We integrate robot cells for metalworking plants, and a customer needs one robot to serve a row of machines. We are asking for a heavy six-axis robot arm that travels on a covered floor track. The first goes to this site; later ones go to others.

1. Payload 210 kg, with its centre 240 mm beyond the tool plate and 270 mm off that plate's axis.
2. Reach 2,700 mm from the arm's upright axis to the wrist centre, all round, with no dead angle.
3. At least 100 deg/s on the three main axes and 150 deg/s on the three wrist axes.
4. Usable travel of at least 4.5 m at 2 m/s, reached within 1 s. Other sites will want other lengths, without new tooling.
5. The track fits a strip 7.2 m by 1.25 m, and its walking surface is no more than 400 mm high.
6. A person of 100 kg may stand anywhere on the cover. Swarf and dropped parts must stay off the guides.
7. No cover weighs more than 50 kg, and the travel drive can be reached by hand wherever the carriage has stopped.
8. If control fails, the loaded carriage may run into either end at full speed, with its drive still pushing, and must stop without damage.
9. Every axis holds its load when power fails.
10. The concrete floor is up to 8 mm out of level. The site crane lifts 2 tonnes.
11. Tool plate to ISO 9409-1-125. Supply is 400 V three-phase, from a cabinet of ours beside the middle of the track; all cables leave at one place there.
12. 60 systems a year, at a middle price: cost matters, but downtime matters more.

The maker is a heavy fabrication and machining shop that works with a sand foundry. None of its machines can span a frame as long as this travel needs, and it has no tool for facing screw seats from behind.

**Design reasoning**

## What the load asks of each axis

The payload weighs 2.06 kN. With 215 mm from wrist centre to tool plate, its centre lies √(455² + 270²) = 529 mm from the wrist centre, so it asks 1.09 kN m of A4 and A5. The hand's own weight brings that to about 1.12. A6 carries 2.06 × 0.27 = 0.56 kN m.

At full reach the payload hangs up to 2.88 m from the shoulder: 5.9 kN m. With the arm's own weight I estimate 9.4. An emergency stop at full reach may tilt the carriage with about 49 kN m, also an estimate. That case sizes the guides and the bed.

## Main choices

| Question | Chosen | Rejected, and why |
|---|---|---|
| Travel drive | Rack and pinion | Ball screw: 50 mm across and 5.1 m long, it whirls near 370 rpm; 2 m/s at 40 mm lead needs 3,000 |
| Cover | Steel deck with two slots | Bellows over one wide opening: nobody can stand on them |
| Rail and rack seats | Resin, cast against a ground master | Milling the welded bed: no machine spans it |
| Shoulder | Gas-loaded balancer | Motor alone: 9.4 kN m asked, 6.5 rated |
| Wrist motors | Behind the elbow | At the wrist: 32 kg at 1.2 m adds 0.37 kN m to A3 and brings cables into the wrist |

## A deck to walk on, with a carriage under it

The roller rails are size 55, 680 mm apart, with two long blocks on each, 380 mm apart. Two 20 mm webs pass through the deck's slots and carry the arm's saddle. Each slot is 32 mm wide, which leaves 6 mm beside the web. It lies 40 mm outside the rail, so what falls through lands on the side beam.

The price is that the load enters 83 mm outside the rails. Tilt and weight put 78 kN on the worst block. With the rolling that this offset adds, I estimate an equivalent 256 kN against a static rating of 375. That is a factor of 1.5, where guide makers commonly ask for 3 under shocks: larger guides or a wider spacing must be worked out.

The rail beams are 80 × 120 × 12 box section on feet 1,060 mm apart. As a simple span, 78 × 1.06 / 4 = 20.7 kN m gives about 205 MPa through a rail screw's hole, in S355.

The drive and the chain's hanger sweep the middle of the bed. The deck therefore stands on posts from the near rail beam only, and reaches 530 mm past them to the far edge. A person there bends the ribs to 0.98 kN × 530 / 6,000 mm³ = 87 MPa. The plate reaches 190 mm past their end tube: a strip 300 mm wide sees 0.98 kN × 190 / 1,250 mm³ = 149 MPa, in S355. The edge sinks an estimated 5 mm, with 7 mm to the carriage shoe.

Each of the six panels weighs 42 kg. One end only hooks under a shoulder screw, so a panel beside the carriage can be drawn out once the next one is off. At one end of the bed the end plate blocks this for the last panel. The last but one therefore hooks at both ends: with the screw at its free end taken out through the deck, it can be drawn toward mid-track too. With one hook, it would leave some 700 mm of travel where the pinion is up to 0.97 m from the nearest opening.

The end caps are of 4 mm sheet. They lie on end plates 2 mm lower than the deck, so that the carriage clears them by 5 mm.

## Running into the end

Arm, carriage and payload make 1,580 kg. The motor's rotor adds the equivalent of 260 kg (0.0095 kg m² × (7 / 0.042 m)²). At 2 m/s that is 3.7 kJ, and the drive pushing through 100 mm adds 1.1. Two shock absorbers at each end take 6.8 kJ. At the motor's own limit of 5,000 rpm it would be 3.1 m/s and 10 kJ, so the driver needs a speed limit that survives a control failure; the model has none yet.

## Torque, axis by axis

Motors give 30 N m (75 peak) on the track and A1 to A3, and 8 N m (24 peak) in the wrist. I take yields of 0.85 and 0.78. The wrist reducers' own limits cap A4 to A6.

| Axis | Ratio | Rated | Peak | Asked | Top speed |
|---|---|---|---|---|---|
| Track | 7, pinion 84 mm | 4.25 kN | 10.6 kN | 1,840 kg × 2 m/s² = 3.7 kN | 2 m/s |
| A1 | 200 | 5.1 kN m | 12.8 | inertia only | 123 deg/s |
| A2 | 256 | 6.5 | 16.3 | 9.4 − 5.5 = 3.9 at full reach | 115 |
| A3 | 220 | 5.6 | 14.0 | payload 3.6, plus forearm | 112 |
| A4 | 185 | 1.15 | 2.94 | 1.12 | 179 |
| A5 | 185 | 1.15 | 2.30 | 1.12 | 172 |
| A6 | 140 | 0.60 | 1.50 | 0.56 | 219 |

The balancer's piston has 946 mm² round its rod. At 260 bar it pulls 24.6 kN on a lever of 227 mm: 5.6 kN m, of which I count on 5.5. It is longest, and so strongest, at full reach.

## Three shafts through one forearm

The wrist motors drive two tubes and a rod, one inside another. Unsupported, the 15 mm rod would whirl near 1,400 rpm, and it runs at 5,100. Two ball bearings inside the tube cut its longest span to about 370 mm, which lifts that to about 13,000. Each long shaft is fast at one end and slides at the other as the forearm warms.

## More than a full turn

A1 turns ±185°, so a fixed stop would block it. A dog on the column pushes a sliding stop along a rod until it meets a buffer, at 186.5° each way.

## Pieces and how they are made

At 60 a year dies do not pay. Sand patterns, laser-cut plate, sawn stock and turned bar do, and another bed length needs other cuts, but no new dies or patterns.

| Pieces | Material | Process | What it asks of the shape |
|---|---|---|---|
| Bed beams | S355 box section | sawn, welded | rail and rack threads cut after welding |
| Soles, feet, posts, end plates | S355 plate | plasma or laser | flat outlines |
| Saddle, webs, shoes | S355 | ground or milled | dowel holes reamed together; they stay a set |
| Base, column, link arm | ductile iron | sand cast, milled | walls 12 to 14 mm, draft |
| Arm housing, forearm, fork, swing housing | A356 | sand cast, machined | light beyond the elbow |
| Shafts, rear pulleys | C45 | turned or drawn, ground | lead-ins, keyways, splines |
| Stop rod, tool flange | 42CrMo4 | bar, ground or turned | |

The forearm's flange screws lie in cast scallops. One turned groove gives all twelve their flat seats, because the shop cannot face them from behind. At A3's peak of 14 kN m the forearm's 10 mm wall sees about 32 MPa.

Motors with brakes, reducers, rails, rack, balancer, shock absorbers, bearings and belts are bought.

## Cables

They enter beside mid-length, so the chain covers only half the travel. Its 90 mm radius is 7.5 times the 12 mm cables. A radius of 120 would lift its top from 288 to 348 mm, and the deck's ribs begin at 315. A duct through one web leads to the base. The harness then rises through A1's hollow reducer, and free loops take the turns of A1 and A3.

## Assembly and service

The bed is welded, painted, lowered over its anchor studs and levelled on their nuts. The studs are drawn only down to the floor; their hold in the concrete must still be worked out against the tilt. Resin seats, rails, rack, carriage, deck and webs follow. The arm comes in separate lifts, and its base takes twelve M16 screws. The elbow with its shafts and rear belts is built on the bench; fork, hand and the fork's belts follow. The grease plugs of the reducers of A1 to A4 can be reached from outside.

## Check against the brief

| Need | Verdict |
|---|---|
| 1 Payload | Not shown: the 3% to spare on A4 and A5 rests on an estimated hand weight and yield, and A3's sum lacks the forearm. Both must be worked out; a shortfall needs larger drives |
| 2 Reach | Met by 1 mm: the link stops 5° above level, and its 1,155 mm between axes give 350 + 1,155 × cos 5° + 1,201 = 2,701 mm; 1,150 would give 2,696 |
| 2 All round | Met, 370° |
| 3 Speeds | Met: 112 deg/s or more, and 172 or more |
| 4 Travel | Met: 5,010 mm between stops, 4,970 between limit flags; 2 m/s in 0.9 s at rated thrust |
| 4 Other lengths | Met: sawn beams, butted rails and rack |
| 5 Strip, height | Met: 6,370 × 1,114 mm over the cap screws; 353 mm high |
| 6 Standing | Stress met on the deck panels; sag at their far edge to be tested. Stress met on the end caps: their 4 mm sheet spans 265 mm, and a strip 300 mm wide sees 0.98 kN × 265 / 4 / 800 mm³ = 81 MPa, in S235; 2 mm would see 325. The caps are to be tested too |
| 6 Swarf | To be tested: the slots stay open, and fine dust can enter; if it reaches the rails, the slots need brushes |
| 7 Covers | Met: 42 kg |
| 7 Reaching the drive | To be tested, and not only near the end where the last panel stays in place. There, with the last but one drawn out, the opening ends at the saddle's edge, 415 mm from mid-carriage. The pinion is 160 mm from there, so it lies 415 − 160 = 255 mm from the opening, but the motor's far end 0.7 m, and that reach must be tried. With the carriage against the end, the pinion lies 0.41 m from the opening, and the motor's end 0.13 m from the end cap's. Elsewhere, with the saddle over a joint between panels, only the panel on the motor's side can be drawn out. The motor's end is then near the opening, but the pinion up to 415 + 160 = 575 mm from it, and that reach must be tried too |
| 8 End stop | Met on energy at 2 m/s. To be tested: the end plates, the absorbers' heads (little more than half of each meets its shoe), the guides, and the arm, which is braked at about 2 g |
| 9 Holding | A brake on all seven motors, whose torques are still to be set against the loads above; to be tested |
| 10 Floor | Met: the nuts can raise the bed 4.5 mm, and it has 10 mm below it |
| 10 Crane | Met: track 1,750 kg, arm 1,070 kg, both estimates |
| 11 Interfaces | Met: eleven M10 on a 125 mm circle, 160 mm outside, 80 mm recess; 400 V motors; all cables leave 260 mm from mid-track |
| 12 Price | Not costed; downtime isn't worked out either, and needs the lives of guides, reducers and belts |

One trade-off remains: the rims of the large castings are dressed by hand. A1's stop stays open. The drive's peak puts 47 kN on its buffer, which needs a test, but the payload, 3.2 m out at 123 deg/s, adds 5.0 kJ. The 26 mm buffer must be sized for that first.

design.py (build123d, millimetres) builds the pieces and their assembly, and ends with product, the parts list, where each made piece names the folder of its shop programs. Its other words: bodies: what moves as one, the first standing still; joins: how the copies of a body hold; joints: a tree, each at 0 in the pose drawn; stops: copies that meet at the end of a range; loops: pins that close a linkage; couples: gears, screws, belts and cables; followers: pushed along until they touch; cables: drawn only; order: each copy with the way it comes from, and how far; show: about six seconds of the product at work; stands: false if it is held, hung or bolted down; mounted: what a wall, door or bench holds; pushed: stays until it is moved on; yearly: how many are made in a year; spec: the ratings, loads, sizes and flows of such a product; drives: what moves each axis; tools: tool points with their payload; tolerances: datums, sizes and fits that matter, by piece. Part 1 of 6:

FILE: design.py
"""Six-axis heavy arm (210 kg, 2,700 mm reach) on a covered floor track."""

import functools
import math
from bisect import bisect
from collections import namedtuple
from itertools import accumulate

from build123d import *


# ------------------------------------------------------------------ standard sizes and hole patterns
PITCH = {3: 0.5, 4: 0.7, 5: 0.8, 6: 1, 8: 1.25, 10: 1.5, 12: 1.75, 14: 2, 16: 2, 20: 2.5, 24: 3}
CLEAR = {3: 3.4, 4: 4.5, 5: 5.5, 6: 6.6, 8: 9, 10: 11, 12: 13.5, 14: 15.5, 16: 17.5, 20: 22, 24: 26}
HEAD = {3: 5.5, 4: 7, 5: 8.5, 6: 10, 8: 13, 10: 16, 12: 18, 14: 21, 16: 24, 20: 30}
SPOT = {4: 8, 5: 10, 6: 11, 8: 15, 10: 18, 12: 20, 14: 24, 16: 26, 20: 33}
SOCKET = {3: 2.5, 4: 3, 5: 4, 6: 5, 8: 6, 10: 8, 12: 10, 14: 12, 16: 14, 20: 17}
SUNK_HEAD = 2.24  # ISO 10642: head across, in thread diameters
WASHERS = {8: (16, 8.4, 1.6), 10: (20, 10.5, 2), 12: (24, 13, 2.5)}  # ISO 7089, 300 HV: under screws at full preload on cast aluminium, which then bears 240 MPa at most
POINT = 0.6  # the slope of a twist drill's point, 118 degrees
LEAD_IN = 0.5
PILOT_PLAY = 0.1
SLIP = 0.05  # keyed hubs in the wrist, set in retaining compound
PUSH = 0.02  # keyed hubs and sockets on the motors' shafts
TIGHT = 0.012  # ground bearing seats, each against a shoulder
SHRUNK = 0.03  # put together warm: the track's keyed pinion, and the large bearings in aluminium
KEY_W, KEY_L, KEY_PROUD = 5, 16, {5: 2.3, 6: 2.8, 10: 3.3}  # DIN 6885: a keyway's depth in the hub, by its width
KEY_H, KEY_DEEP = 5, 3  # high, and deep in the shaft
DOWEL_L = {6: 14, 8: 18, 10: 26}  # a dowel stands half in each piece
DIAMOND_LAND, DIAMOND_WAIST = 0.3, 0.8  # a diamond pin's two lands, and its width between them, in diameters
DIAMOND_TIGHT, DIAMOND_PLAY = 0.02, 0.01  # its shank is ground to p6 and its head to g6; it lies captive between two blind H7 holes
GAUGE_PIN = 6  # an axis is mastered where this pin passes the holes of both its links
BUNG_D, WIDE_BUNG_D, BUNG_L = 25, 28, 16  # the holes through which a hidden plug, or a screw with its washer, is reached
STOCK = 3  # on the machined faces of castings
PILOT_H, RUNNING_GAP = 4, 4  # of a reducer's carrier in its casting; what turns past a casting has this room to a machined wall, and 6 or more to a cored one
DRAFT = math.tan(math.radians(2))
FEED_D, POWER_D, WRIST_D, DATA_D, SIGNAL_D, EARTH_D = 12, 12, 9, 8, 6, 6  # cables; the first is the drag chain's, for bends of 7.5 diameters
LOW = (Align.CENTER, Align.CENTER, Align.MIN)
HIGH = (Align.CENTER, Align.CENTER, Align.MAX)
X, Y, Z = Vector(1, 0, 0), Vector(0, 1, 0), Vector(0, 0, 1)

# face: where the screw's head bears, or where the thread starts, looking out of the metal; spot: (across, high) cleared above it
Holes = namedtuple("Holes", "face points d depth kind spot", defaults=("plain", None))
# a round machined face, cleared `high` above it; core: the opening that is there already; mouth: how high above it a pilot has its lead-in
Seat = namedtuple("Seat", "face d high core mouth", defaults=(0, 0))


def face(origin, normal):
    return Plane(origin, x_dir=Y if abs(Vector(normal).X) > 0.9 else X, z_dir=normal)


def level(z, normal=Z):
    return face((0, 0, z), normal)


def circle(across, angles):
    angles = [360 * (k + 0.5) / angles for k in range(angles)] if isinstance(angles, int) else angles
    return [(across / 2 * math.cos(math.radians(a)), across / 2 * math.sin(math.radians(a))) for a in angles]


def row(count, pitch):
    return [(k - (count - 1) / 2) * pitch for k in range(count)]


def span(size):
    return -size / 2, size / 2


def grid(xs, ys):
    return [(x, y) for x in xs for y in ys]


def bolted(plane, points, size, depth, sunk=0):
    return Holes(plane, points, CLEAR[size], depth, spot=(SPOT[size], sunk) if sunk else None)


def tapped(plane, points, size, depth, through=False, spot=None):
    return Holes(plane, points, size, depth, "nut" if through else "tap", spot)


def reamed(plane, points, d, depth, through=False):
    return Holes(plane, points, d, depth, "fit" if through else "ream")


def pinned(plane, across, angles, d):
    return reamed(plane, circle(across, angles), d, DOWEL_L[d] / 2 + 1)


def pinned_to(plane, across, angles, d):
    """The same pin, seen from the face that lies against a reducer's."""
    return pinned(plane, across, [-angle for angle in angles], d)


def radial(plane, angle, r, z=0):
    """A face that looks outward from the plane's normal, at this radius and height."""
    out = plane.x_dir.rotate(Axis((0, 0, 0), plane.z_dir), angle)
    return Plane(plane.origin + out * r + plane.z_dir * z, x_dir=plane.z_dir, z_dir=out)


def gauge_hole(plane, angle, r, z, depth, through=False):
    return reamed(radial(plane, angle, r, z), [(0, 0)], GAUGE_PIN, depth, through)


def countersunk(plane, points, size, depth):
    return Holes(plane, points, CLEAR[size], depth, "cone", (SUNK_HEAD * size, 0))


# ------------------------------------------------------------------ axes, and the pose
SHOULDER_OUT, SHOULDER_UP, LINK_L, FOREARM_L, FOREARM_DROP, HAND_L = 350, 675, 1155, 1200, 41, 215  # the link stops 5 degrees above level, where the wrist's centre is 2,701 out
TRACK_AT, A1, A2, A3, A4, A5, A6 = -15, 22.5, -76.5, 70.5, 90, 67.5, 0
PAYLOAD, LOAD_OUT, LOAD_OFF = 210, 240, 270  # it is rated with its centre this far beyond the flange, and off its axis

# ------------------------------------------------------------------ bed
FOOT_COUNT, FOOT_PITCH = 6, 1060
FEET = row(FOOT_COUNT, FOOT_PITCH)
BED_L = 5810  # the far end mirrors the near one
SOLE_Z, SOLE_T, SOLE_W, SOLE_IN, SOLE_OUT, SOLE_R = 85, 25, 164, 284, 554, 15
SOLE_TOP = SOLE_Z + SOLE_T
MEMBER_T, MEMBER_EDGE = 50, [(170, 10), (250, 44), (390, 50), (490, SOLE_Z)]  # on edge under each pair of soles; y and z of its lower edge
LEVEL_Y, LEVEL_SIZE, LEVEL_L, LEVEL_AF, LEVEL_NUT, LEVEL_WASHER = 522, 24, 140, 36, 21.5, (44, 25, 4)
BEAM_OUT, BEAM_W, BEAM_H, BEAM_WALL, BEAM_R, BEAM_Z = 447, 50, 140, 6, 9, 150
BEAM_TOP = BEAM_Z + BEAM_H
FOOT_W, FOOT_TOP, FOOT_TOP_T, FOOT_TOP_Y, FOOT_TOE_Y, CHEEK_T, FOOT_BACK_T = 122, 350, 10, 502, 527, 12, 8
FOOT_CAP_L, FOOT_CAP_W, STRIP_T, STRIP_W = 116, 50, 3, 8
BAND_T, BAND_SCREW_Z, BAND_SCREW_X = 8, 305, (-24, 24)
BAND_H, BAND_IN = FOOT_TOP - BEAM_TOP, BEAM_OUT - BAND_T
RAIL_Y, RAIL_BEAM_W, RAIL_BEAM_H, RAIL_BEAM_WALL, RAIL_BEAM_R = 340, 80, 120, 12, 15
RAIL_BEAM_IN, RAIL_BEAM_Z = RAIL_Y - RAIL_BEAM_W / 2, SOLE_TOP + RAIL_BEAM_H / 2
# a cross member keeps its height right under the rail beams, as a tongue in a slot of each sole, welded along both flanks
MEMBER_TOP, TONGUE_Y, TONGUE_R, TONGUE_PLAY = SOLE_TOP - 2, RAIL_Y + RAIL_BEAM_W / 2, 4, 1
BEDDING_T = 4  # no machine spans the welded bed, so the seats of rails and rack are cast in resin against one ground master
RAIL_Z = SOLE_TOP + RAIL_BEAM_H + BEDDING_T
RAIL_L, RAIL_W, RAIL_H, RAIL_WAIST, RAIL_SINK = 5800, 53, 48, 40, 19  # size 55 profile rail
RAIL_SCREWS = row(48, 120)
BLOCK_L, BLOCK_W, BLOCK_H, BLOCK_GAP, BLOCK_X, BLOCK_HOLES = 206, 100, 70, 12, 190, grid(span(95), span(75))
RACK_MODULE, RACK_TEETH, RACK_W, RACK_H, PINION_TEETH, PINION_W, PINION_Z, RACK_BACKLASH = 4, 420, 40, 40, 21, 32, 211, 0.06
PINION_D = RACK_MODULE * PINION_TEETH
RACK_Y = RAIL_BEAM_IN - BEDDING_T
RACK_PITCH_Z = PINION_Z - PINION_D / 2
RACK_X, RACK_SCREW_Z, RACK_SCREWS = -160, 148, row(RACK_TEETH // 10, 10 * math.pi * RACK_MODULE)
# the deck bears a fitter of 100 kg anywhere; two fitters lift a panel, of 42 kg
DECK_TOP, DECK_T, DECK_W, DECK_GAP, PANEL_COUNT = 350, 5, 810, 1, 6
DECK_L, DECK_UNDER = BED_L / PANEL_COUNT - DECK_GAP, DECK_TOP - DECK_T
TRIM_T, TRIM_W, TRIM_H = 2, 4, 7  # edges the slot through which the carriage passes
RIB_W, RIB_H, RIB_Y, RIB_X = 40, 30, (-205, 185), span(880)
SPINE_WALL, SPINE_R, SPINE_L = 3, 5, 2 * RIB_X[1] + RIB_W  # square tubes along the ribs' ends
RIB_Z = DECK_UNDER - RIB_H
POST_T, POST_Y, DECK_SCREW_Y = 15, (-240, -125), (-190, -150)  # brackets on the near rail's beam, one under each rib
DECK_SHIM_T, DECK_SHIM_Y = 4, (-205, POST_Y[1])  # on each post, picked from 1 to 7 to set the deck to the carriage, whatever the welded bed's error
POST_TOP = RIB_Z - DECK_SHIM_T
# a panel's left rib only slides under the head of a shoulder screw (ISO 7379), so that it can be drawn out while the saddle stands over that end
# the end plate blocks this for the last panel, so the last but one has such a rib at both ends, and can be drawn out either way
HOOK_D, HOOK_L, HOOK_HEAD, HOOK_HEAD_H, HOOK_THREAD, HOOK_PLAY = 10, 20, 16, 7, 13, 0.1
HOOK_WAY = HOOK_HEAD + 2
END_T, END_W = 15, 1102
END_WINDOW = (170, 316)  # half width and top; the chain's loop runs into it at the end of the stroke
CAP_L, CAP_Z, CAP_R, CAP_T, CAP_SIDE_T = 280, 83, 48, 4, 3  # the caps bear a fitter too
CAP_TOP = DECK_TOP + 2  # the carriage passes 5 above it
CAP_UNDER = CAP_TOP - CAP_T  # the end plates' top
CAP_SCREW_Z = (130, 300)
BUMPER_D, BUMPER_L, BUMPER_HEAD, BUMPER_H, BUMPER_FLANGE, BUMPER_Y, BUMPER_Z = 64, 200, 48, 105, (120, 76, 16), 275, 307  # shock absorbers of 100 stroke
BUMPER_AT, BUMPER_SCREWS = grid(span(2 * BUMPER_Y), [BUMPER_Z]), grid(span(96), span(52))
TRAY_Y, TRAY_Z, TRAY_W, TRAY_H, TRAY_T, TRAY_FROM, TRAY_TO = -30, 64, 140, 25, 4, -2890, -100
CHAIN_W, CHAIN_H, CHAIN_R, CHAIN_WALL, CHAIN_LINK, CHAIN_BEND_X, CHAIN_END_X, CHAIN_END_L = 120, 40, 90, 6, 62, -1600, -243, 85
CHAIN_LOW = TRAY_Z + TRAY_T + CHAIN_H / 2
CHAIN_HIGH = CHAIN_LOW + 2 * CHAIN_R
# the chain has 27 of headroom under the ribs; rollers on three posts carry its upper run where the loop never comes, so that 1,450 at most hangs free
ROLLER_D, ROLLER_SAG, ROLLER_AXLE, ROLLER_STUD, ROLLER_POSTS = 50, 5, 16, 12, (6, 7, 9)
ROLLER_Z = CHAIN_HIGH - CHAIN_H / 2 - ROLLER_SAG - ROLLER_D / 2
FEED_X, FEED_T, FEED_PLATE, EARTH_ON_BED = 260, 6, (span(190), (-32, 110)), (60, 44)  # the bed's connector, level with the chain
HAN_FLANGE, HAN_HOOD, HAN_W, HAN_H, HAN_T, POWER_HOLE = 140, 120, 43, 56, 6, (112, 36)  # the size 24B housing, its hood and its opening
LUG_T, LUG_W, LUG_L, LUG_TUBE = 2, 11, 20.5, 6.8  # earth lugs

# ------------------------------------------------------------------ carriage, all under the deck and the base
# it passes everything of the welded bed by 5 or more
SHOE_L, SHOE_T, SHOE_IN, SHOE_OUT = 590, 34, 253, 433
SHOE_Z = RAIL_Z + BLOCK_H
SADDLE_Z, SADDLE_T, SADDLE_Y = 357.5, 19.5, 437  # 20 plate, ground on both faces
BASE_Z = SADDLE_Z + SADDLE_T
WEB_W, WEB_H = 20, SADDLE_Z - SHOE_Z - SHOE_T  # the bars that pass the deck's slots, clamped between shoe and saddle
WEB_Y = SHOE_OUT - WEB_W / 2
WEB_SCREWS, WEB_DOWELS = ([(s * x, WEB_Y) for s in (-1, 1) for x in xs] for xs in ((115, 165, 215, 275), (245,)))
WAY_X, WAY_W, WAY_T, WAY_IN, WAY_Z, WAY_CLAMP_Y = -35, 84, 15, 318, 288, 280  # the cables' duct through shoe, web and saddle
WAY_CLAMP = (78, FEED_D, SHOE_Z - WAY_Z)
# a nipple on the saddle's edge greases each guide block, through a way in web and shoe to the port in the block's top
NIPPLE_X, GREASE_WAY, GREASE_PLUG = span(2 * BLOCK_X), 4, 10
GREASE_NIPPLE_D = 6  # thread, major diameter
GREASE_NIPPLE_DEEP = 5.5  # length of the thread
GREASE_NIPPLE_AF = 7  # hexagon, across flats
GREASE_NIPPLE_BODY = 3  # height of the hexagon
GREASE_NIPPLE_ANGLE = 0  # the head's lean from the thread's axis
GREASE_NIPPLE_Z = 3  # height at which the head's axis leaves the thread's
GREASE_NIPPLE_OUT = 0  # along the head's axis to its foot
GREASE_NIPPLE_HEAD = 6.5  # diameter of the head's bead, which the coupler grips
GUARD_L, GUARD_Y, GUARD_H, GUARD_T = 128, (360, SHOE_OUT), 7, 2  # shuts the duct from below
GUARD_NECK, GUARD_NECK_Y = 100, 393  # it is narrower where it lies between the guide blocks
BRACKET_T, BRACKET_W, BRACKET_Z, BRACKET_SCREWS, BRACKET_DOWELS = 15, 160, 131, (-66, -14, 14, 66), (-40, 40)
GEARBOX, GEARBOX_BOLTS, GEARBOX_SPIGOT, GEARBOX_NECK, TRACK_MOTOR_X = 160, 124, 100, 120, 30
GEARBOX_Y = SHOE_IN - BRACKET_T - GEARBOX / 2
HANGER_W, HANGER_T, HANGER_Y = 50, 8, (-116, 287)
HANGER_X = CHAIN_END_X - HANGER_W / 2
STROKE = BED_L - 2 * BUMPER_H - SHOE_L
SWITCH_Y, SWITCH_H, SWITCH_W, SWITCH_HEADS, OILER_X = -106, 18, 20, (-26, -40, -54), 270
OILER_Y = RACK_Y - RACK_W / 2
FLAG_L, FLAG_H, FLAG_T, LIMIT_AT = 120, 10, 4, STROKE / 2 - 20  # a flag for each head of the switch: the two limits trip 20 before the shock absorbers
PANEL_X = row(PANEL_COUNT, DECK_L + DECK_GAP)
POST_X = [*(x + dx for x in PANEL_X for dx in RIB_X), HANGER_X + LIMIT_AT + FLAG_L / 2]  # the last one carries only a flag
FLAG_X = (HANGER_X - LIMIT_AT - FLAG_L / 2, POST_X[1], POST_X[-1])

RAIL_HOLES = bolted(level(RAIL_H - RAIL_SINK), grid(RAIL_SCREWS, [0]), 14, RAIL_H - RAIL_SINK, RAIL_SINK)
RAIL_TAPS = tapped(level(RAIL_BEAM_H / 2), RAIL_HOLES.points, 14, RAIL_BEAM_WALL, True)
RACK_TAPS = tapped(face((RACK_X, -RAIL_BEAM_W / 2, RACK_SCREW_Z - RAIL_BEAM_Z), -Y), grid(RACK_SCREWS, [0]), 10, RAIL_BEAM_WALL, True)
RACK_HOLES = bolted(face((0, 11 - RACK_W, RACK_SCREW_Z), -Y), grid(RACK_SCREWS, [0]), 10, RACK_W - 11, 11)
FEED_HOLES = bolted(level(HAN_T), grid(span(130), span(35)), 4, HAN_T)
FEED_TAPS = [tapped(level(FEED_T), points, size, FEED_T, True) for points, size in ((FEED_HOLES.points, 4), ([EARTH_ON_BED], 6))]
SOLE_HOLE = bolted(level(SOLE_T), [(0, LEVEL_Y)], LEVEL_SIZE, SOLE_T)
TRAY_HOLES = countersunk(level(TRAY_T), grid(FEET[:3], span(60)), 5, TRAY_T)
MEMBER_TAPS = tapped(face((TRAY_Y, TRAY_Z, MEMBER_T / 2), Y), grid(span(60), [0]), 5, 14)
FOOT_BACK_HOLES = bolted(level(FOOT_BACK_T), grid(BAND_SCREW_X, [BAND_SCREW_Z]), 6, FOOT_BACK_T)
BAND_TAPS = tapped(face((0, -BAND_T / 2, BAND_SCREW_Z - BEAM_TOP - BAND_H / 2), -Y), [(x + dx, 0) for x in FEET for dx in BAND_SCREW_X], 6, BAND_T, True)
POST_TAPS = tapped(face((0, POST_TOP, POST_T / 2), Y), grid(DECK_SCREW_Y, [0]), 8, 18)
ROLLER_TAP = tapped(face((POST_Y[1], ROLLER_Z, POST_T / 2), X), [(0, 0)], 8, ROLLER_STUD + 2)
DECK_SHIM_HOLES = Holes(level(DECK_SHIM_T), grid([0], DECK_SCREW_Y), 8.4, DECK_SHIM_T)
RIB_HOLES = bolted(level(RIB_H / 2), grid([0], DECK_SCREW_Y), 8, RIB_H)
DECK_HOLES = Holes(level(DECK_T), grid(RIB_X[1:], DECK_SCREW_Y), HOOK_WAY, DECK_T)  # the screws' heads lie flush in these, painted with the deck; a hook screw passes them too
HOOK_HOLE = Holes(level(DECK_T), [(RIB_X[0], DECK_SCREW_Y[0])], HOOK_WAY, DECK_T)  # shut by a flush plug
END_TAPS = [tapped(level(END_T), [(y + dy, z + dz) for y, z in BUMPER_AT for dy, dz in BUMPER_SCREWS], 10, END_T, True),
            *(tapped(face((s * END_W / 2, 0, END_T / 2), s * X), grid(CAP_SCREW_Z, [0]), 5, 14) for s in (-1, 1))]
BUMPER_HOLES = bolted(level(BUMPER_FLANGE[2]), BUMPER_SCREWS, 10, BUMPER_FLANGE[2])
CAP_SIDE_HOLES = bolted(level(CAP_SIDE_T), grid([END_T / 2], CAP_SCREW_Z), 5, CAP_SIDE_T)
BLOCK_TAPS = tapped(level(BLOCK_H), BLOCK_HOLES, 12, 20)
BLOCK_PORTS = Holes(level(BLOCK_H), [(0, 0)], GREASE_WAY, 8)
SHOE_HOLES = bolted(level(SHOE_T - 13), [(x + dx, RAIL_Y + dy) for x in (-BLOCK_X, BLOCK_X) for dx, dy in BLOCK_HOLES], 12, SHOE_T - 13, 13)
SHOE_WEB_HOLES = [tapped(level(SHOE_T), WEB_SCREWS, 12, 22), reamed(level(SHOE_T), WEB_DOWELS, 10, 16)]
SHOE_PLUGS = tapped(face((0, SHOE_OUT, SHOE_T / 2), Y), grid(NIPPLE_X, [0]), GREASE_PLUG, 11)
SHOE_WAYS = [Holes(SHOE_PLUGS.face, SHOE_PLUGS.points, 8.5, SHOE_OUT - RAIL_Y + GREASE_WAY, "point"),
             Holes(level(SHOE_T), grid(NIPPLE_X, [WEB_Y]), GREASE_WAY, SHOE_T / 2), Holes(level(0, -Z), grid(NIPPLE_X, [-RAIL_Y]), GREASE_WAY, SHOE_T / 2)]
SHOE_EDGE = face((RACK_X, SHOE_IN, SHOE_T / 2), -Y)
SHOE_BRACKET_HOLES = [tapped(SHOE_EDGE, grid(BRACKET_SCREWS, [0]), 12, 24), reamed(SHOE_EDGE, grid(BRACKET_DOWELS, [0]), 10, 16)]
SHOE_HANGER_HOLES = bolted(level(SHOE_T - 9), grid((HANGER_X - 12, HANGER_X + 12), [SHOE_IN + 20]), 8, SHOE_T - 9, 9)
SWITCH_HOLES = bolted(level(6 - SWITCH_H, -Z), grid((-12, 12), [0]), 5, SWITCH_H - 6, 6)
GUARD_HOLES = countersunk(level(-GUARD_H, -Z), grid((WAY_X + x for x in span(WAY_W + 22)), (-403, -423)), 5, GUARD_H)
WAY_CLAMP_TAP = tapped(level(0, -Z), [(WAY_X, -WAY_CLAMP_Y)], 8, 12)
SHOE_SMALL_TAPS = tapped(level(0, -Z), [*((OILER_X + dx, -OILER_Y) for dx, _ in SWITCH_HOLES.points), *GUARD_HOLES.points], 5, 12)
WEB_HOLES = [bolted(level(WEB_H), WEB_SCREWS, 12, WEB_H), reamed(level(WEB_H), WEB_DOWELS, 10, WEB_H, True), Holes(level(WEB_H), SHOE_WAYS[1].points, GREASE_WAY, WEB_H)]
GEARBOX_HOLES = grid(row(2, GEARBOX_BOLTS), row(2, GEARBOX_BOLTS))
BRACKET_ROW = SHOE_Z + SHOE_T / 2 - PINION_Z
BRACKET_HOLES = [bolted(level(BRACKET_T), grid(BRACKET_SCREWS, [BRACKET_ROW]), 12, BRACKET_T), bolted(level(9, -Z), GEARBOX_HOLES, 8, BRACKET_T - 9, 9),
                 reamed(level(BRACKET_T), grid(BRACKET_DOWELS, [BRACKET_ROW]), 10, BRACKET_T, True)]
CHAIN_END_HOLES = grid([0], span(CHAIN_W - 8))
CHAIN_FIX_X = TRAY_TO - HANGER_W / 2
TRAY_ANCHOR_HOLES = bolted(level(TRAY_T), [(CHAIN_FIX_X, y) for _, y in CHAIN_END_HOLES], 6, TRAY_T)
HANGER_HOLES = [tapped(level(HANGER_T), [(x - HANGER_X, y) for x, y in SHOE_HANGER_HOLES.points], 8, HANGER_T, True),
                countersunk(level(HANGER_T), [(x, TRAY_Y + y) for x, y in CHAIN_END_HOLES], 6, HANGER_T),
                tapped(level(HANGER_T), [(x, SWITCH_Y) for x, _ in SWITCH_HOLES.points], 5, HANGER_T, True)]

# ------------------------------------------------------------------ motors and reducers, catalogue sizes
Motor = namedtuple("Motor", "side corner flange length cap spigot pcd screw shaft shaft_l key rotor rated peak")
MAIN_MOTOR = Motor(184, 238, 16, 205, 55, 180, 215, 12, 32, 50, 10, 100, 30, 75)  # IEC 60072 flange FF215, shaft 32 with key 10
WRIST_MOTOR = Motor(100, 132, 10, 215, 45, 80, 100, 6, 19, 45, 6, 52, 8, 24)  # IEC 60072 flange FF100, shaft 19 with key 6
SPIGOT_H = 3

# z runs from the input side; gears: the room of the cranks' spur gears; case, out: (circle, angles, screw); their pins: (circle, angle, across)
Reducer = namedtuple("Reducer", "body length carrier bore gears disc crank sun case out ratio case_pins out_pins")


def threes(*offsets):
    return [g + o for g in (60, 180, 300) for o in offsets]


R1 = Reducer(440, 115, 380, 100, (24, 36), 14, 104, 130, (414, 16, 12), (336, threes(-33, -11, 11, 33), 16), 200, (414, [180], 10), (336, [120], 10))
R2 = Reducer(330, 130, 280, 50, (18, 32), 16, 78, 48, (358, 18, 12), (210, 15, 16), 256, (358, [0], 10), (210, [0], 10))
R3 = Reducer(280, 110, 240, 42, (12, 24), 13, 66, 40, (302, range(0, 360, 20), 10), (156, 12, 16), 220, (302, [90], 8), (156, [0], 10))
R4 = Reducer(196, 84, 172, 36, (3, 15), 9, 58, 62, (213, 12, 8), (150, [q + o for q in (0, 180) for o in (-39, -13, 13, 39)], 12), 185, (213, [0], 8), (150, [90], 10))
R5 = Reducer(175, 70, 155, 20, (4, 12), 13, 45, 44, (186, 24, 6), (106, threes(-21, 0, 21), 12), 185, (186, [0], 6), (116, [120], 8))
R6 = Reducer(176, 43, 130, 20, (-11, -3), 10, 40, 40, (160, (0, 24, 72, 90, 108, 156, 180, 252, 270, 288), 8), (96, threes(-21, 0, 21), 10), 140, (160, [48], 6), (100, [105], 6))
R2_FLANGE, R3_FLANGE, R4_FLANGE, R5_FLANGE = (384, 0, 28), (324, 0, 22), (230, 50, 65), (196, 0, 14)
R2_SPIGOT, R3_SPIGOT, R4_SPIGOT, R6_SPIGOT = (270, 10), (250, 8), (184, 8), (136, 13)  # those of A2 to A4 shut the input side
WRIST_RATINGS = {"A4": (1150, 2940), "A5": (1150, 2300), "A6": (600, 1500)}  # N m that these reducers bear, running and accelerating; the drivers hold the motors to them
# the payload asks 1,120 N m of A4 and A5 at most, and 560 of A6
A1_GAUGE, A2_GAUGE, A3_GAUGE, A5_GAUGE, A6_GAUGE = (-67, 252), (20, 80), (90, 62), (-90, 50), (180, 48)  # angle and height, on the reducer's case or the base, whose lug lies square to the drill there
TRACK_RATIO, MAIN_YIELD, WRIST_YIELD = 7, 0.85, 0.78  # the wrist loses more, in its belts and bevels


def case_points(r):
    return circle(*r.case[:2])


def out_points(r):
    return circle(*r.out[:2])


def motor_points(m):
    return circle(m.pcd, 4)


R1_HOLES = bolted(level(96), out_points(R1), 16, 96, 20)
R1_TAPS = tapped(level(R1.length), case_points(R1), 12, 26)
R2_HOLES = bolted(level(R2_FLANGE[2]), case_points(R2), 12, R2_FLANGE[2])
R2_MOTOR_TAPS = tapped(level(-R2_SPIGOT[1], -Z), motor_points(MAIN_MOTOR), 12, 22, True)
R2_TAPS = tapped(level(R2.length), out_points(R2), 16, 30)
R3_HOLES = bolted(level(R3_FLANGE[2]), case_points(R3), 10, R3_FLANGE[2])
R3_TAPS = tapped(level(R3.length), out_points(R3), 16, 30)
R4_HOLES = bolted(level(R4_FLANGE[2]), case_points(R4), 8, R4_FLANGE[2] - R4_FLANGE[1])
R4_TAPS = tapped(level(R4.length), out_points(R4), 12, 24)
R5_HOLES = bolted(level(0, -Z), case_points(R5), R5.case[2], R5_FLANGE[2])
R5_OUT_HOLES = bolted(level(R5.gears[1] + 6, -Z), out_points(R5), 12, R5.length - R5.gears[1] - 6, 4)
R6_TAPS = tapped(level(0, -Z), case_points(R6), 8, 18)
R6_OUT_HOLES = bolted(level(R6.gears[1] + 2, -Z), out_points(R6), 10, R6.length - R6.gears[1] - 2)
REDUCERS = (R1, R2, R3, R4, R5, R6)
CASE_PINS = [pinned(f, *r.case_pins) for r, f in zip(REDUCERS, (level(R1.length), level(0, -Z), level(0, -Z), level(R4_FLANGE[1], -Z), level(R5_FLANGE[2]), level(0, -Z)))]
CARRIER_PINS = [pinned(level(0, -Z) if r is R1 else level(r.length), *r.out_pins) for r in REDUCERS]
CASE_GAUGES = {r.body: gauge_hole(Plane.XY, angle, r.body / 2 + 1, z, depth) for r, (angle, z), depth in ((R2, A2_GAUGE, 10), (R3, A3_GAUGE, 10), (R5, A5_GAUGE, 5), (R6, A6_GAUGE, 9))}
# each reducer's grease is pumped in at one plug and leaves at the other; angles, diameter and height of those in the cases
R1_PORT_Z, R4_PORT_Z, R4_PORT_ANGLES = 80, 8, (90, 270)
CASE_PORTS = {r.body: [tapped(radial(Plane.XY, angle, across / 2, z), [(0, 0)], GREASE_PLUG, (across - r.carrier) / 2 + 1, True) for angle in angles]
              for r, angles, across, z in ((R1, [-90], R1.body, R1_PORT_Z), (R2, (100, 280), R2_FLANGE[0], 19), (R3, (110, 290), R3_FLANGE[0], 14), (R4, R4_PORT_ANGLES, R4.body, R4_PORT_Z))}
A1_PORT_ANGLE, A1_PORT_R, A1_PORT_Z = 142, 140, 310  # A1's upper one is in the column, and leads down through the carrier

# ------------------------------------------------------------------ base; its front looks to -y
BASE_W, BASE_CORNER, BASE_FOOT_T, BASE_WALL, BASE_TOP = 830, 118, 32, 14, 232
BASE_RIM = [(235, 412), (185, 335)]  # the front corners stand out from the cone
BASE_CONE = [(-STOCK, 480, 392), (32, 462, 376), (180, 386, 294), (206, 330, 268), (BASE_TOP, 244, 242)]  # z, half width, half depth
BASE_FLAT = (410, 0.228)  # the flat flanks: x at the floor, lean
BASE_BOLTS = circle(940, [q + o for q in (45, 135, 225, 315) for o in (-7.5, 0, 7.5)])
BASE_PINS, BASE_PIN_L, BASE_PIN_SHANK = circle(880, (45, 225)), 26, 11.5  # they locate it on the saddle
RELIEF_H, RELIEFS = 6, [((310, 440), span(510)), ((-440, -310), span(510)), (span(370), (-440, -310))]  # it stands on its corners: the flanks and the front are clear
NOTCH_W, NOTCH_Z, LUG_X, LUG_Y, LUG_TOP = 230, 98, (52, 138), (-252, -292), 268
POCKET_X, POCKET_Z, POCKET_R = (204, 352), (106, 178), 14  # fork-lift pockets
POCKET_LIP = (182, 116)  # y at the floor and at the roof, where a pocket's outer wall ends 5 thick
TOWER = [(185, 415), (185, 310), (112, 237)]  # the connector housing at the rear
TOWER_TOP, TOWER_LEAN = 280, 8
BASE_SEAT_Z, BASE_WELL, BASE_HOLE = 185, 456, 370
COLUMN_SEAT_Z = BASE_SEAT_Z + R1.length
PANEL_W, PANEL_H, PANEL_T, PANEL_Z, PANEL_RIM = 250, 200, 6, 140, 24
PANEL_SCREWS = grid(row(3, (PANEL_W - PANEL_RIM) / 2), row(2, PANEL_H - PANEL_RIM))
PANEL_FACE = Plane((0, TOWER[0][1] - (PANEL_Z + STOCK) * math.tan(math.radians(TOWER_LEAN)), PANEL_Z), x_dir=-X, z_dir=(0, math.cos(math.radians(TOWER_LEAN)), math.sin(math.radians(TOWER_LEAN))))
POWER_AT, DATA_AT, EARTH_ON_PANEL, DATA_HOLE = (30, -40), (-75, -40), (-48, -68), 25
BOARD_L, BOARD_W, BOARD_T, BOARD_AT, BOARD_HOLES, STANDOFF_H = 160, 70, 1.6, (0, 29), grid((-75, 75), (-30, 30)), 8
RESOLVER_SOCKETS, DATA_SOCKET = [(21 * k - 52.5, -22) for k in (5, 0, 1, 4, 3, 2)], (66, 0)  # on the board: for A1 to A6, and for the cabinet
BOX_L, BOX_W, BOX_H, BOX_R, BOX_FLOOR, BOX_SCREWS = 198, 90, 29, 12, 3, grid(span(186), span(50))  # over the board
GASKET_W, GASKET_T, GASKET_SEAT, LEAD_HOLE = 5, 3, 2, 12  # the foam is squeezed by a third when the box's rim meets the plate
CLAMP_W, CLAMP_STUD, BASE_CLAMP, BASE_CLAMP_Y = 20, 10, (70, 34, 70), 170  # a harness clamp: its opening, wide and high, and the height of its middle
STOP_L, STOP_H, STOP_T, STOP_Z = 84, 48, 20, 250
STOP_X, STOP_LEAN = 110, 1.4 * math.tan(math.radians(TOWER_LEAN))
STOP_Y = STOP_X + TOWER[1][1] - TOWER[1][0] + STOP_LEAN * (STOP_Z + STOCK)
STOP_FACES = [Plane((s * STOP_X, STOP_Y, STOP_Z), x_dir=(s, 1, 0), z_dir=(s, -1, STOP_LEAN)) for s in (1, -1)]
# A1 turns more than once round, so the column's dog drags a stop along a rod until that meets a buffer, at 186.5 degrees each way
# the drive's peak is 47 kN there: 16 MPa on the buffer, 420 in the rod, 215 in the stop's nose and 170 in the dog; the stop slides on a dry bush, and is pushed 1.5 bush lengths from it
DRAG_Y, DRAG_Z, DRAG_ROD, DRAG_W, DRAG_H, DRAG_HUB, DRAG_NOSE_W, DRAG_NOSE_Y = 333, 311, 34.9, 50, 55, (-35, 39), 24, -73
DRAG_BUSH, DRAG_BUFFER_T = (35, 39), 26
DRAG_LUG_X, DRAG_LUG_Y, DRAG_LUG_TOP = (108, 134), (286, 374), 342
DRAG_TRAVEL = DRAG_LUG_X[0] - DRAG_BUFFER_T - DRAG_W / 2
DOG_R, DOG_W, DOG_Z, DOG_TAPER = 290, 24, (286, 328), 6.5  # its flanks lie flat on the stop's nose at the ends of the range

BASE_SEATS = [Seat(level(BASE_SEAT_Z), R1.body + PILOT_PLAY, 12, BASE_HOLE, 7)]
BASE_BOLT_HOLES = bolted(level(15), BASE_BOLTS, 16, 15, 24)
BASE_CASE_HOLES = bolted(level(BASE_SEAT_Z - 28, -Z), case_points(R1), 12, 28, 12)
BASE_PANEL_TAPS = tapped(PANEL_FACE, PANEL_SCREWS, 6, BASE_WALL + 1, True)
BASE_STOP_TAPS = [tapped(f, [(0, 0)], 10, 16, True) for f in STOP_FACES]
BASE_PIN_HOLES, BASE_CASE_PIN = reamed(level(0, -Z), [(x, -y) for x, y in BASE_PINS], 16, 16), pinned(level(BASE_SEAT_Z), R1.case_pins[0], [0], 10)
DRAG_ROD_HOLES = [Holes(face((s * DRAG_LUG_X[1], DRAG_Y, DRAG_Z), s * X), [(0, 0)], DRAG_BUSH[0], DRAG_LUG_X[1] - DRAG_LUG_X[0]) for s in (1, -1)]
DRAG_ROD_TAP = tapped(level(DRAG_LUG_TOP), grid(span(sum(DRAG_LUG_X)), [DRAG_Y]), 6, DRAG_LUG_TOP - DRAG_Z - DRAG_BUSH[0] / 2 + 1, True)
BASE_ACCESS = Holes(face((0, -262, COLUMN_SEAT_Z - R1_PORT_Z), -Y), [(0, 0)], 14, 40)  # the way to the A1 reducer's lower plug; it also drains the well
BASE_JIG_HOLES = [BASE_ACCESS, BASE_PANEL_TAPS, *BASE_STOP_TAPS, *DRAG_ROD_HOLES, DRAG_ROD_TAP, gauge_hole(Plane.XY, A1_GAUGE[0], 316, A1_GAUGE[1], 48, True)]
BASE_HOLES = [BASE_BOLT_HOLES, BASE_CASE_HOLES, BASE_PIN_HOLES, BASE_CASE_PIN, *BASE_JIG_HOLES]
SADDLE_WEB_HOLES = bolted(level(SADDLE_T - 12.5), [(s * x, s * y) for s in (1, -1) for x, y in WEB_SCREWS], 12, SADDLE_T - 12.5, 12.5)
SADDLE_PINS = reamed(level(SADDLE_T), BASE_PINS, 16, 12)
NIPPLE_TAPS = tapped(level(SADDLE_T), grid(NIPPLE_X, span(2 * WEB_Y)), GREASE_NIPPLE_D, SADDLE_T, True)
SADDLE_HOLES = [SADDLE_WEB_HOLES, SADDLE_PINS, NIPPLE_TAPS, reamed(level(SADDLE_T), [(s * x, s * y) for s in (1, -1) for x, y in WEB_DOWELS], 10, SADDLE_T, True),
                tapped(level(SADDLE_T), BASE_BOLTS, 16, SADDLE_T, True), tapped(level(SADDLE_T), [(0, BASE_CLAMP_Y)], 8, SADDLE_T, True)]
PANEL_HOLES = bolted(level(PANEL_T), PANEL_SCREWS, 6, PANEL_T)
PANEL_TAPS = [tapped(level(PANEL_T), [(u + x, v + y) for x, y in points], size, PANEL_T, True)
              for (u, v), points, size in ((POWER_AT, FEED_HOLES.points, 4), (BOARD_AT, BOARD_HOLES, 3), (BOARD_AT, BOX_SCREWS, 4), (EARTH_ON_PANEL, [(0, 0)], 6))]
BOX_HOLES, LEAD_HOLES = bolted(level(BOX_H), BOX_SCREWS, 4, BOX_H), Holes(level(BOX_H), [*RESOLVER_SOCKETS, DATA_SOCKET], LEAD_HOLE, BOX_FLOOR)

# ------------------------------------------------------------------ column; x is the arm's way, y is along A2
SKIRT_Z, SKIRT_R, SKIRT_WALL, COLUMN_FLOOR, COLUMN_WALL = 236, 241, 14, 345, 14
# z, x from and to, y from and to, fullness
TRUNK = [(315, -226, 226, -216, 216, 2), (350, -252, 222, -172, 200, 2.2), (400, -290, 240, -146, 192, 2.6), (470, -345, 280, -140, 194, 3),
         (540, -372, 300, -140, 196, 3.2), (640, -360, 270, -140, 178, 3.4), (722, -326, 210, -138, 144, 3.6)]
CHEEK_Y = 15
# the bowl round motor 2: y, radius, slant
BOWL = [(CHEEK_Y - STOCK, 232, 0), (50, 230, 4), (95, 226, 12), (145, 204, 20), (184, 174, 24)]
BOWL_ROOM = [(CHEEK_Y + 30, 200, 0), (70, 208, 7), (100, 205, 12), (139, 185, 20), (170, 158, 24)]
BOWL_SLANT_TO, BOWL_WINDOW = 222, 155
MOTOR1_X, TOP_WINDOW, SIDE_WINDOW = -160, 252, (-196, 572, 92, 102)
SWEEP = [(0, CHEEK_Y - STOCK), (262, CHEEK_Y - STOCK), (267, -90), (296, -100), (304, -260), (0, -260)]  # the room that the link arm's hub needs
PIVOT_X, PIVOT_Z, EAR_Y, EAR_R = -425, 560, -165, 52  # the balancer's pivot
HORN = (-22, -66, 810)
STOOL_D, STOOL_H, STOOL_FLANGE, ADAPTER_T = 100, 140, (128, 10), 25  # the stool stands in the floor, on the A1 reducer
MOTOR1_Z = COLUMN_SEAT_Z + STOOL_H + ADAPTER_T
HARNESS_HOLE, HARNESS_AT, HARNESS_WALL, HARNESS_D, BUSH_L, BUSH_GRIP = 60, (-60, 420), -121, 34, 26, 3
BUSH_D = HARNESS_HOLE - 2 + BUSH_GRIP  # the cored holes have tapered by 2 where the bushes sit

STOOL_FACE = face((MOTOR1_X, 0, COLUMN_SEAT_Z + STOOL_FLANGE[1]), -Z)
STOOL_SEATS = [Seat(STOOL_FACE, STOOL_FLANGE[0] + 1, 16, STOOL_D - 6), Seat(STOOL_FACE.offset(-44), STOOL_D, 45, STOOL_D - 6)]
COLUMN_LOW_SEATS = [Seat(level(SKIRT_Z, -Z), 2 * SKIRT_R + 8, STOCK + 1, 2 * (SKIRT_R - SKIRT_WALL) - 4), Seat(level(COLUMN_SEAT_Z, -Z), R1.carrier + PILOT_PLAY, 8, R1.bore, PILOT_H),
                    Seat(level(COLUMN_SEAT_Z - PILOT_H, -Z), R1.body + 2 * RUNNING_GAP, STOCK, R1.carrier - 8)]
CHEEK_FACE = face((SHOULDER_OUT, CHEEK_Y, SHOULDER_UP), -Y)
COLUMN_SIDE_SEATS = [Seat(CHEEK_FACE, R2_FLANGE[0] + 16, STOCK + 1, R2_SPIGOT[0] - 8), Seat(CHEEK_FACE.offset(-12), R2_SPIGOT[0] + PILOT_PLAY, 13, R2_SPIGOT[0] - 8, 12)]
STOOL_HOLES = countersunk(level(0, -Z), circle(113, 6), 5, STOOL_FLANGE[1])
PIN_D, PIN_COLLAR, PIN_COLLAR_T, EYE_W, EYE_R, BALANCER_Y = 40, 60, 10, 40, 36, -200
PIN_SEAT_Y = BALANCER_Y + EYE_W / 2 + 0.2 + PIN_COLLAR_T
COLUMN_PIN_TAP = tapped(face((PIVOT_X, PIN_SEAT_Y + 10, PIVOT_Z), -Y), [(0, 0)], 20, 36, spot=(PIN_COLLAR + PILOT_PLAY, 20))
# a lug stands in the corner of cheek and trunk, with a buffer pad on each flank; the hub's dogs meet these 2 degrees beyond A2's range
# the drive's peak is 70 kN there, and 20 MPa on a pad; the screws only keep the buffer on the lug
SHOULDER_LUG_ANGLE, SHOULDER_LUG_ARC, SHOULDER_LUG_R, SHOULDER_LUG_H = 220, 14, (213, 272), 111
SHOULDER_BUFFER_ARC, SHOULDER_BUFFER_R, SHOULDER_BUFFER_Z = 36, (213, 258), (24, SHOULDER_LUG_H + 4)
SHOULDER_LUG = CHEEK_FACE.rotated((0, -SHOULDER_LUG_ANGLE, 0))
SHOULDER_BUFFER_HOLES = countersunk(level(SHOULDER_BUFFER_Z[1]), grid((226, 246), [0]), 6, SHOULDER_BUFFER_Z[1] - SHOULDER_LUG_H)
COLUMN_CARRIER_PINS = pinned(level(COLUMN_SEAT_Z, -Z), R1.out_pins[0], [60], 10)  # bored with the stool's seat, it brings the reducer's input under the motor
COLUMN_PORT = tapped(radial(Plane.XY, A1_PORT_ANGLE, SKIRT_R - 2, A1_PORT_Z), [(0, 0)], GREASE_PLUG, 14)
COLUMN_WAYS = [Holes(COLUMN_PORT.face, [(0, 0)], 8.5, SKIRT_R - A1_PORT_R + 3, "point"), Holes(level(COLUMN_SEAT_Z, -Z), circle(2 * A1_PORT_R, [-A1_PORT_ANGLE]), 5, A1_PORT_Z - COLUMN_SEAT_Z)]
COLUMN_HOLES = [*COLUMN_WAYS, COLUMN_PORT, tapped(level(COLUMN_SEAT_Z, -Z), [(-x, y) for x, y in out_points(R1)], 16, 28), tapped(STOOL_FACE, STOOL_HOLES.points, 5, 13), tapped(CHEEK_FACE, case_points(R2), 12, 21), COLUMN_PIN_TAP,
                pinned(CHEEK_FACE, *R2.case_pins), tapped(SHOULDER_LUG.offset(SHOULDER_LUG_H), SHOULDER_BUFFER_HOLES.points, 6, 19), gauge_hole(Plane.XY, A1_GAUGE[0] + 90, SKIRT_R + 7, A1_GAUGE[1], 10)]
STOOL = ([(STOOL_FLANGE[0], 0, STOOL_FLANGE[1]), (STOOL_D - PILOT_PLAY, STOOL_FLANGE[1], STOOL_H + 4)], [(60, 0, 70), (56, 70, STOOL_H + 4)])
STOOL_TAPS = tapped(level(STOOL_H + 4), circle(78, 6), 8, 18)
ADAPTER = ([(238, 0, ADAPTER_T)], [(STOOL_D, 0, 4), (56, 4, ADAPTER_T - 5), (MAIN_MOTOR.spigot + PILOT_PLAY, ADAPTER_T - 5, ADAPTER_T)])
ADAPTER_HOLES = [bolted(level(ADAPTER_T - 13), STOOL_TAPS.points, 8, ADAPTER_T - 17, 8), tapped(level(ADAPTER_T), motor_points(MAIN_MOTOR), 12, ADAPTER_T, True)]

# ------------------------------------------------------------------ link arm; z runs from A2 to A3
# z, then y and half width of the inner face, the ridge and the outer face
LINK = [(0, -104, 190, -260, 186, -345, 148), (200, -146, 163, -280, 168, -385, 122), (420, -186, 116, -298, 140, -408, 102), (630, -202, 108, -300, 130, -410, 98),
        (850, -200, 104, -286, 128, -388, 100), (1000, -196, 122, -266, 144, -350, 104), (LINK_L, -190, 158, -238, 165, -306, 114)]
LINK_WALL, LINK_CROWN, HUB_R, HUB_Y, HEAD_R, HEAD_Y = 12, 4, 208, -15, 169, -175
HUB_SEAT_Y, BARREL_Y = CHEEK_Y - R2.length, -150
HEAD_SEAT_Y = BARREL_Y - R3.length
HUB_COVER, HEAD_COVER, COVER_T, COVER_LAP, GROMMET_HOLE = 276, 220, 3, 17, 50
LINK_HOLE, LINK_HOLE_AT = 52, (-30, 724)
LINK_PORTS, PORT_Y, PORT_WALLS = (330, 900), -290, (-121, -99)  # core holes at the back; the harness leaves by the upper one
LUG_AT = (-235, -20)  # the balancer's eye
# radius, from and to what angle, from and to what y: the cam on top, the two dogs that meet the shoulder buffer, and the tab beside the lower one
HUB_CAMS = [(232, (70, 136), (-92, -30)), (256, (134, 150), (-96, -16)), (256, (-35, -19), (-96, -16)), (234, (-42, -33), (-126, -106))]
HEAD_DOG = ((177, 231), (252, 305), (-222, -142))  # radii, angles and y; the elbow buffer meets it 2 degrees beyond A3's range

HUB_FACE, HEAD_FACE = face((0, HUB_SEAT_Y, 0), Y), face((0, HEAD_SEAT_Y, LINK_L), Y)
HUB_BACK, HEAD_BACK = face((0, LINK[0][5] + COVER_T, 0), -Y), face((0, LINK[-1][5] + COVER_T, LINK_L), -Y)
LINK_HOLE_SEAT = Seat(face((LINK_HOLE_AT[0], -222, LINK_HOLE_AT[1]), Y), LINK_HOLE, 30)
HUB_RECESS, HEAD_RECESS = (r.case[0] + HEAD[r.case[2]] + 2 * RUNNING_GAP for r in (R2, R3))  # the heads of the reducers' case screws turn in these
# each: the rim, the recess, the room round the reducer's case, and its carrier's seat
HUB_SEATS = [Seat(face((0, HUB_Y, 0), Y), 2 * HUB_R + 8, STOCK + 1, 372), Seat(face((0, -32, 0), Y), HUB_RECESS, 18, HUB_RECESS - 2 * STOCK),
             Seat(HUB_FACE.offset(PILOT_H), R2.body + 2 * RUNNING_GAP, STOCK, R2.carrier - 8), Seat(HUB_FACE, R2.carrier + PILOT_PLAY, 8, 110, PILOT_H)]
HEAD_SEATS = [Seat(face((0, HEAD_Y, LINK_L), Y), 2 * HEAD_R + 4, STOCK + 1, 318), Seat(face((0, -186, LINK_L), Y), HEAD_RECESS, 12, 294),
              Seat(HEAD_FACE.offset(PILOT_H), R3.body + 2 * RUNNING_GAP, 24, R3.carrier - 8), Seat(HEAD_FACE, R3.carrier + PILOT_PLAY, 8, 90, PILOT_H)]
LINK_OUTER_SEATS = [Seat(HUB_BACK, HUB_COVER + 2, 50, HUB_COVER - 2 * COVER_LAP), Seat(HEAD_BACK, HEAD_COVER + 2, 50, HEAD_COVER - 2 * COVER_LAP)]
HUB_HOLES = bolted(face((0, HUB_SEAT_Y - 24, 0), -Y), out_points(R2), 16, 24, 10)
HEAD_HOLES = bolted(face((0, HEAD_SEAT_Y - 24, LINK_L), -Y), out_points(R3), 16, 24, 10)
HUB_COVER_HOLES = bolted(level(COVER_T), circle(HUB_COVER - COVER_LAP, 6), 5, COVER_T)

HEAD_COVER_HOLES = bolted(level(COVER_T), circle(HEAD_COVER - COVER_LAP, 6), 5, COVER_T)
LINK_PIN_TAP = tapped(face((LUG_AT[0], PIN_SEAT_Y + 10, LUG_AT[1]), -Y), [(0, 0)], 20, 36, spot=(PIN_COLLAR + PILOT_PLAY, 20))
LINK_HOLES = [HUB_HOLES, HEAD_HOLES, tapped(HUB_BACK, HUB_COVER_HOLES.points, 5, 12), tapped(HEAD_BACK, HEAD_COVER_HOLES.points, 5, 12), LINK_PIN_TAP,
              pinned(HUB_FACE, *R2.out_pins), pinned(HEAD_FACE, *R3.out_pins), gauge_hole(face((0, CHEEK_Y, 0), -Y), A2_GAUGE[0], HUB_R + 1, A2_GAUGE[1], 40, True),
              gauge_hole(face((0, BARREL_Y, LINK_L), -Y), A3_GAUGE[0], HEAD_R + 1, A3_GAUGE[1], 27, True)]

CYLINDER_D, CYLINDER_BORE, CYLINDER_FROM, CYLINDER_TO, ROD_D, PISTON_L, ROD_L = 96, 50, 52, 470, 36, 40, 470
BOTTLE_D, BOTTLE_AT, GAUGE_D, GAUGE_AT = 130, (352, -10, 134), 63, (446, -62, 122)
VALVE_Z = 56
BALANCER_TAPS = [tapped(level(VALVE_Z), [BOTTLE_AT[:2]], 20, 10), tapped(level(VALVE_Z), [(GAUGE_AT[0], -27)], 10, 8)]
PIN = ([(PIN_COLLAR, -10, PIN_COLLAR_T), (PIN_D - 0.06, PIN_COLLAR_T, PIN_COLLAR_T + EYE_W + 0.4)], [(CLEAR[20], -10, PIN_COLLAR_T + EYE_W + 0.4)])
PIN_CAP = ([(55, 0, 8)], [(CLEAR[20], 0, 8)])

# ------------------------------------------------------------------ arm housing and forearm; x runs along A4
ARM_BACK, ARM_FRONT, ARM_WALL, ARM_R = -190, 300, 12, 147
# x, z from and to, half width, fullness
ARM = [(ARM_BACK - STOCK, -212, 130, 80, 7), (-60, -203, 142, 84, 6), (100, -194, 134, 92, 4), (200, -190, 116, 126, 2.6),
       (ARM_FRONT + STOCK, -FOREARM_DROP - ARM_R, -FOREARM_DROP + ARM_R, ARM_R - 3, 2)]
MOTOR3_Y, MOTOR3_TURN = 98, 12
BARREL = [(0, BARREL_Y - STOCK), (163, BARREL_Y - STOCK), (168, 0), (162, 35), (144, 68), (128, 88), (124, MOTOR3_Y + STOCK), (0, MOTOR3_Y + STOCK)]
CREST = (-176, -108, 180, 54)  # the load pad on top: x from and to, z, half width
BELT_PITCH, BELT_W, BELT_BACK, PITCH_RISE, GROOVE_W, GROOVE_DEEP = 5, 15, 1.2, 0.57, 3.3, 2.2  # round-tooth belts of 5 mm pitch
REAR_BELT, REAR_TEETH, BULKHEAD, BELT_ROOM = 425, 44, (-138, -116), (316, 114)
WRIST_PITCH = (REAR_BELT - REAR_TEETH * BELT_PITCH) / 2
MOTOR_PLATE_T, MOTOR_PLATE_W, MOTOR_PLATE_L, SLIDE_Y = 25, 156, 100, (52, 169)
MOTOR_PLATE_SCREWS, SLIDE_SCREWS = (grid(span(134), ys) for ys in (span(60), (68, 135)))
SLIDE_SHIFT = (-2, 6)  # with the middle plate off, a slide goes in by 6 to take its belt in full view, and is drawn out to tension it
ELBOW_CLAMP, ELBOW_CLAMP_AT = (HARNESS_D, HARNESS_D, 42), (105, 12)  # on the lower slide's edge
# the elbow buffer is a cap over a lug of the casting, with a pad on each flank
# the drive's peak is 68 kN there: 29 MPa on a pad and 80 in the lug; the screws only keep the cap on
BUFFER_ANGLE, BUFFER_ARC, BUFFER_R, BUFFER_Y = 26, 28, (175, 239), (-185, -120)
ELBOW_LUG_W, ELBOW_LUG_R, ELBOW_LUG_Y, ELBOW_BOSS_W, ELBOW_BOSS_Y = 50, 229, -177, 76, (-106, -64)
FOREARM_FRONT, FOREARM_R, FOREARM_WALL, FOREARM_PCD, FOREARM_SPIGOT = 890, 126, 10, 272, 232
FOREARM = [(ARM_R, ARM_FRONT), (ARM_R - 0.5, ARM_FRONT + 32), (142, ARM_FRONT + 38), (126.8, ARM_FRONT + 150), (126.5, 680), (FOREARM_R - 2, 690), (FOREARM_R, 850), (FOREARM_R, FOREARM_FRONT + STOCK)]
FOREARM_RIB = (-53, (396, 712), 12, 122)  # along each flank: how far below A4, from and to what x, width, and its crest from the middle
FOREARM_LUG = (-7, 452, 28, 14, 133)  # on the motor's side: height, x, length, width and its crest
FORK_BACK = -308
R4_X = FORK_BACK + 4 - R4.length

ARM_BACK_FACE, ARM_FRONT_FACE = face((ARM_BACK, 0, -FOREARM_DROP), -X), face((ARM_FRONT, 0, -FOREARM_DROP), X)
BARREL_FACE = face((0, BARREL_Y, 0), -Y)
MOTOR3_FACE = Plane((0, MOTOR3_Y, 0), x_dir=X.rotate(Axis.Y, MOTOR3_TURN), z_dir=Y)
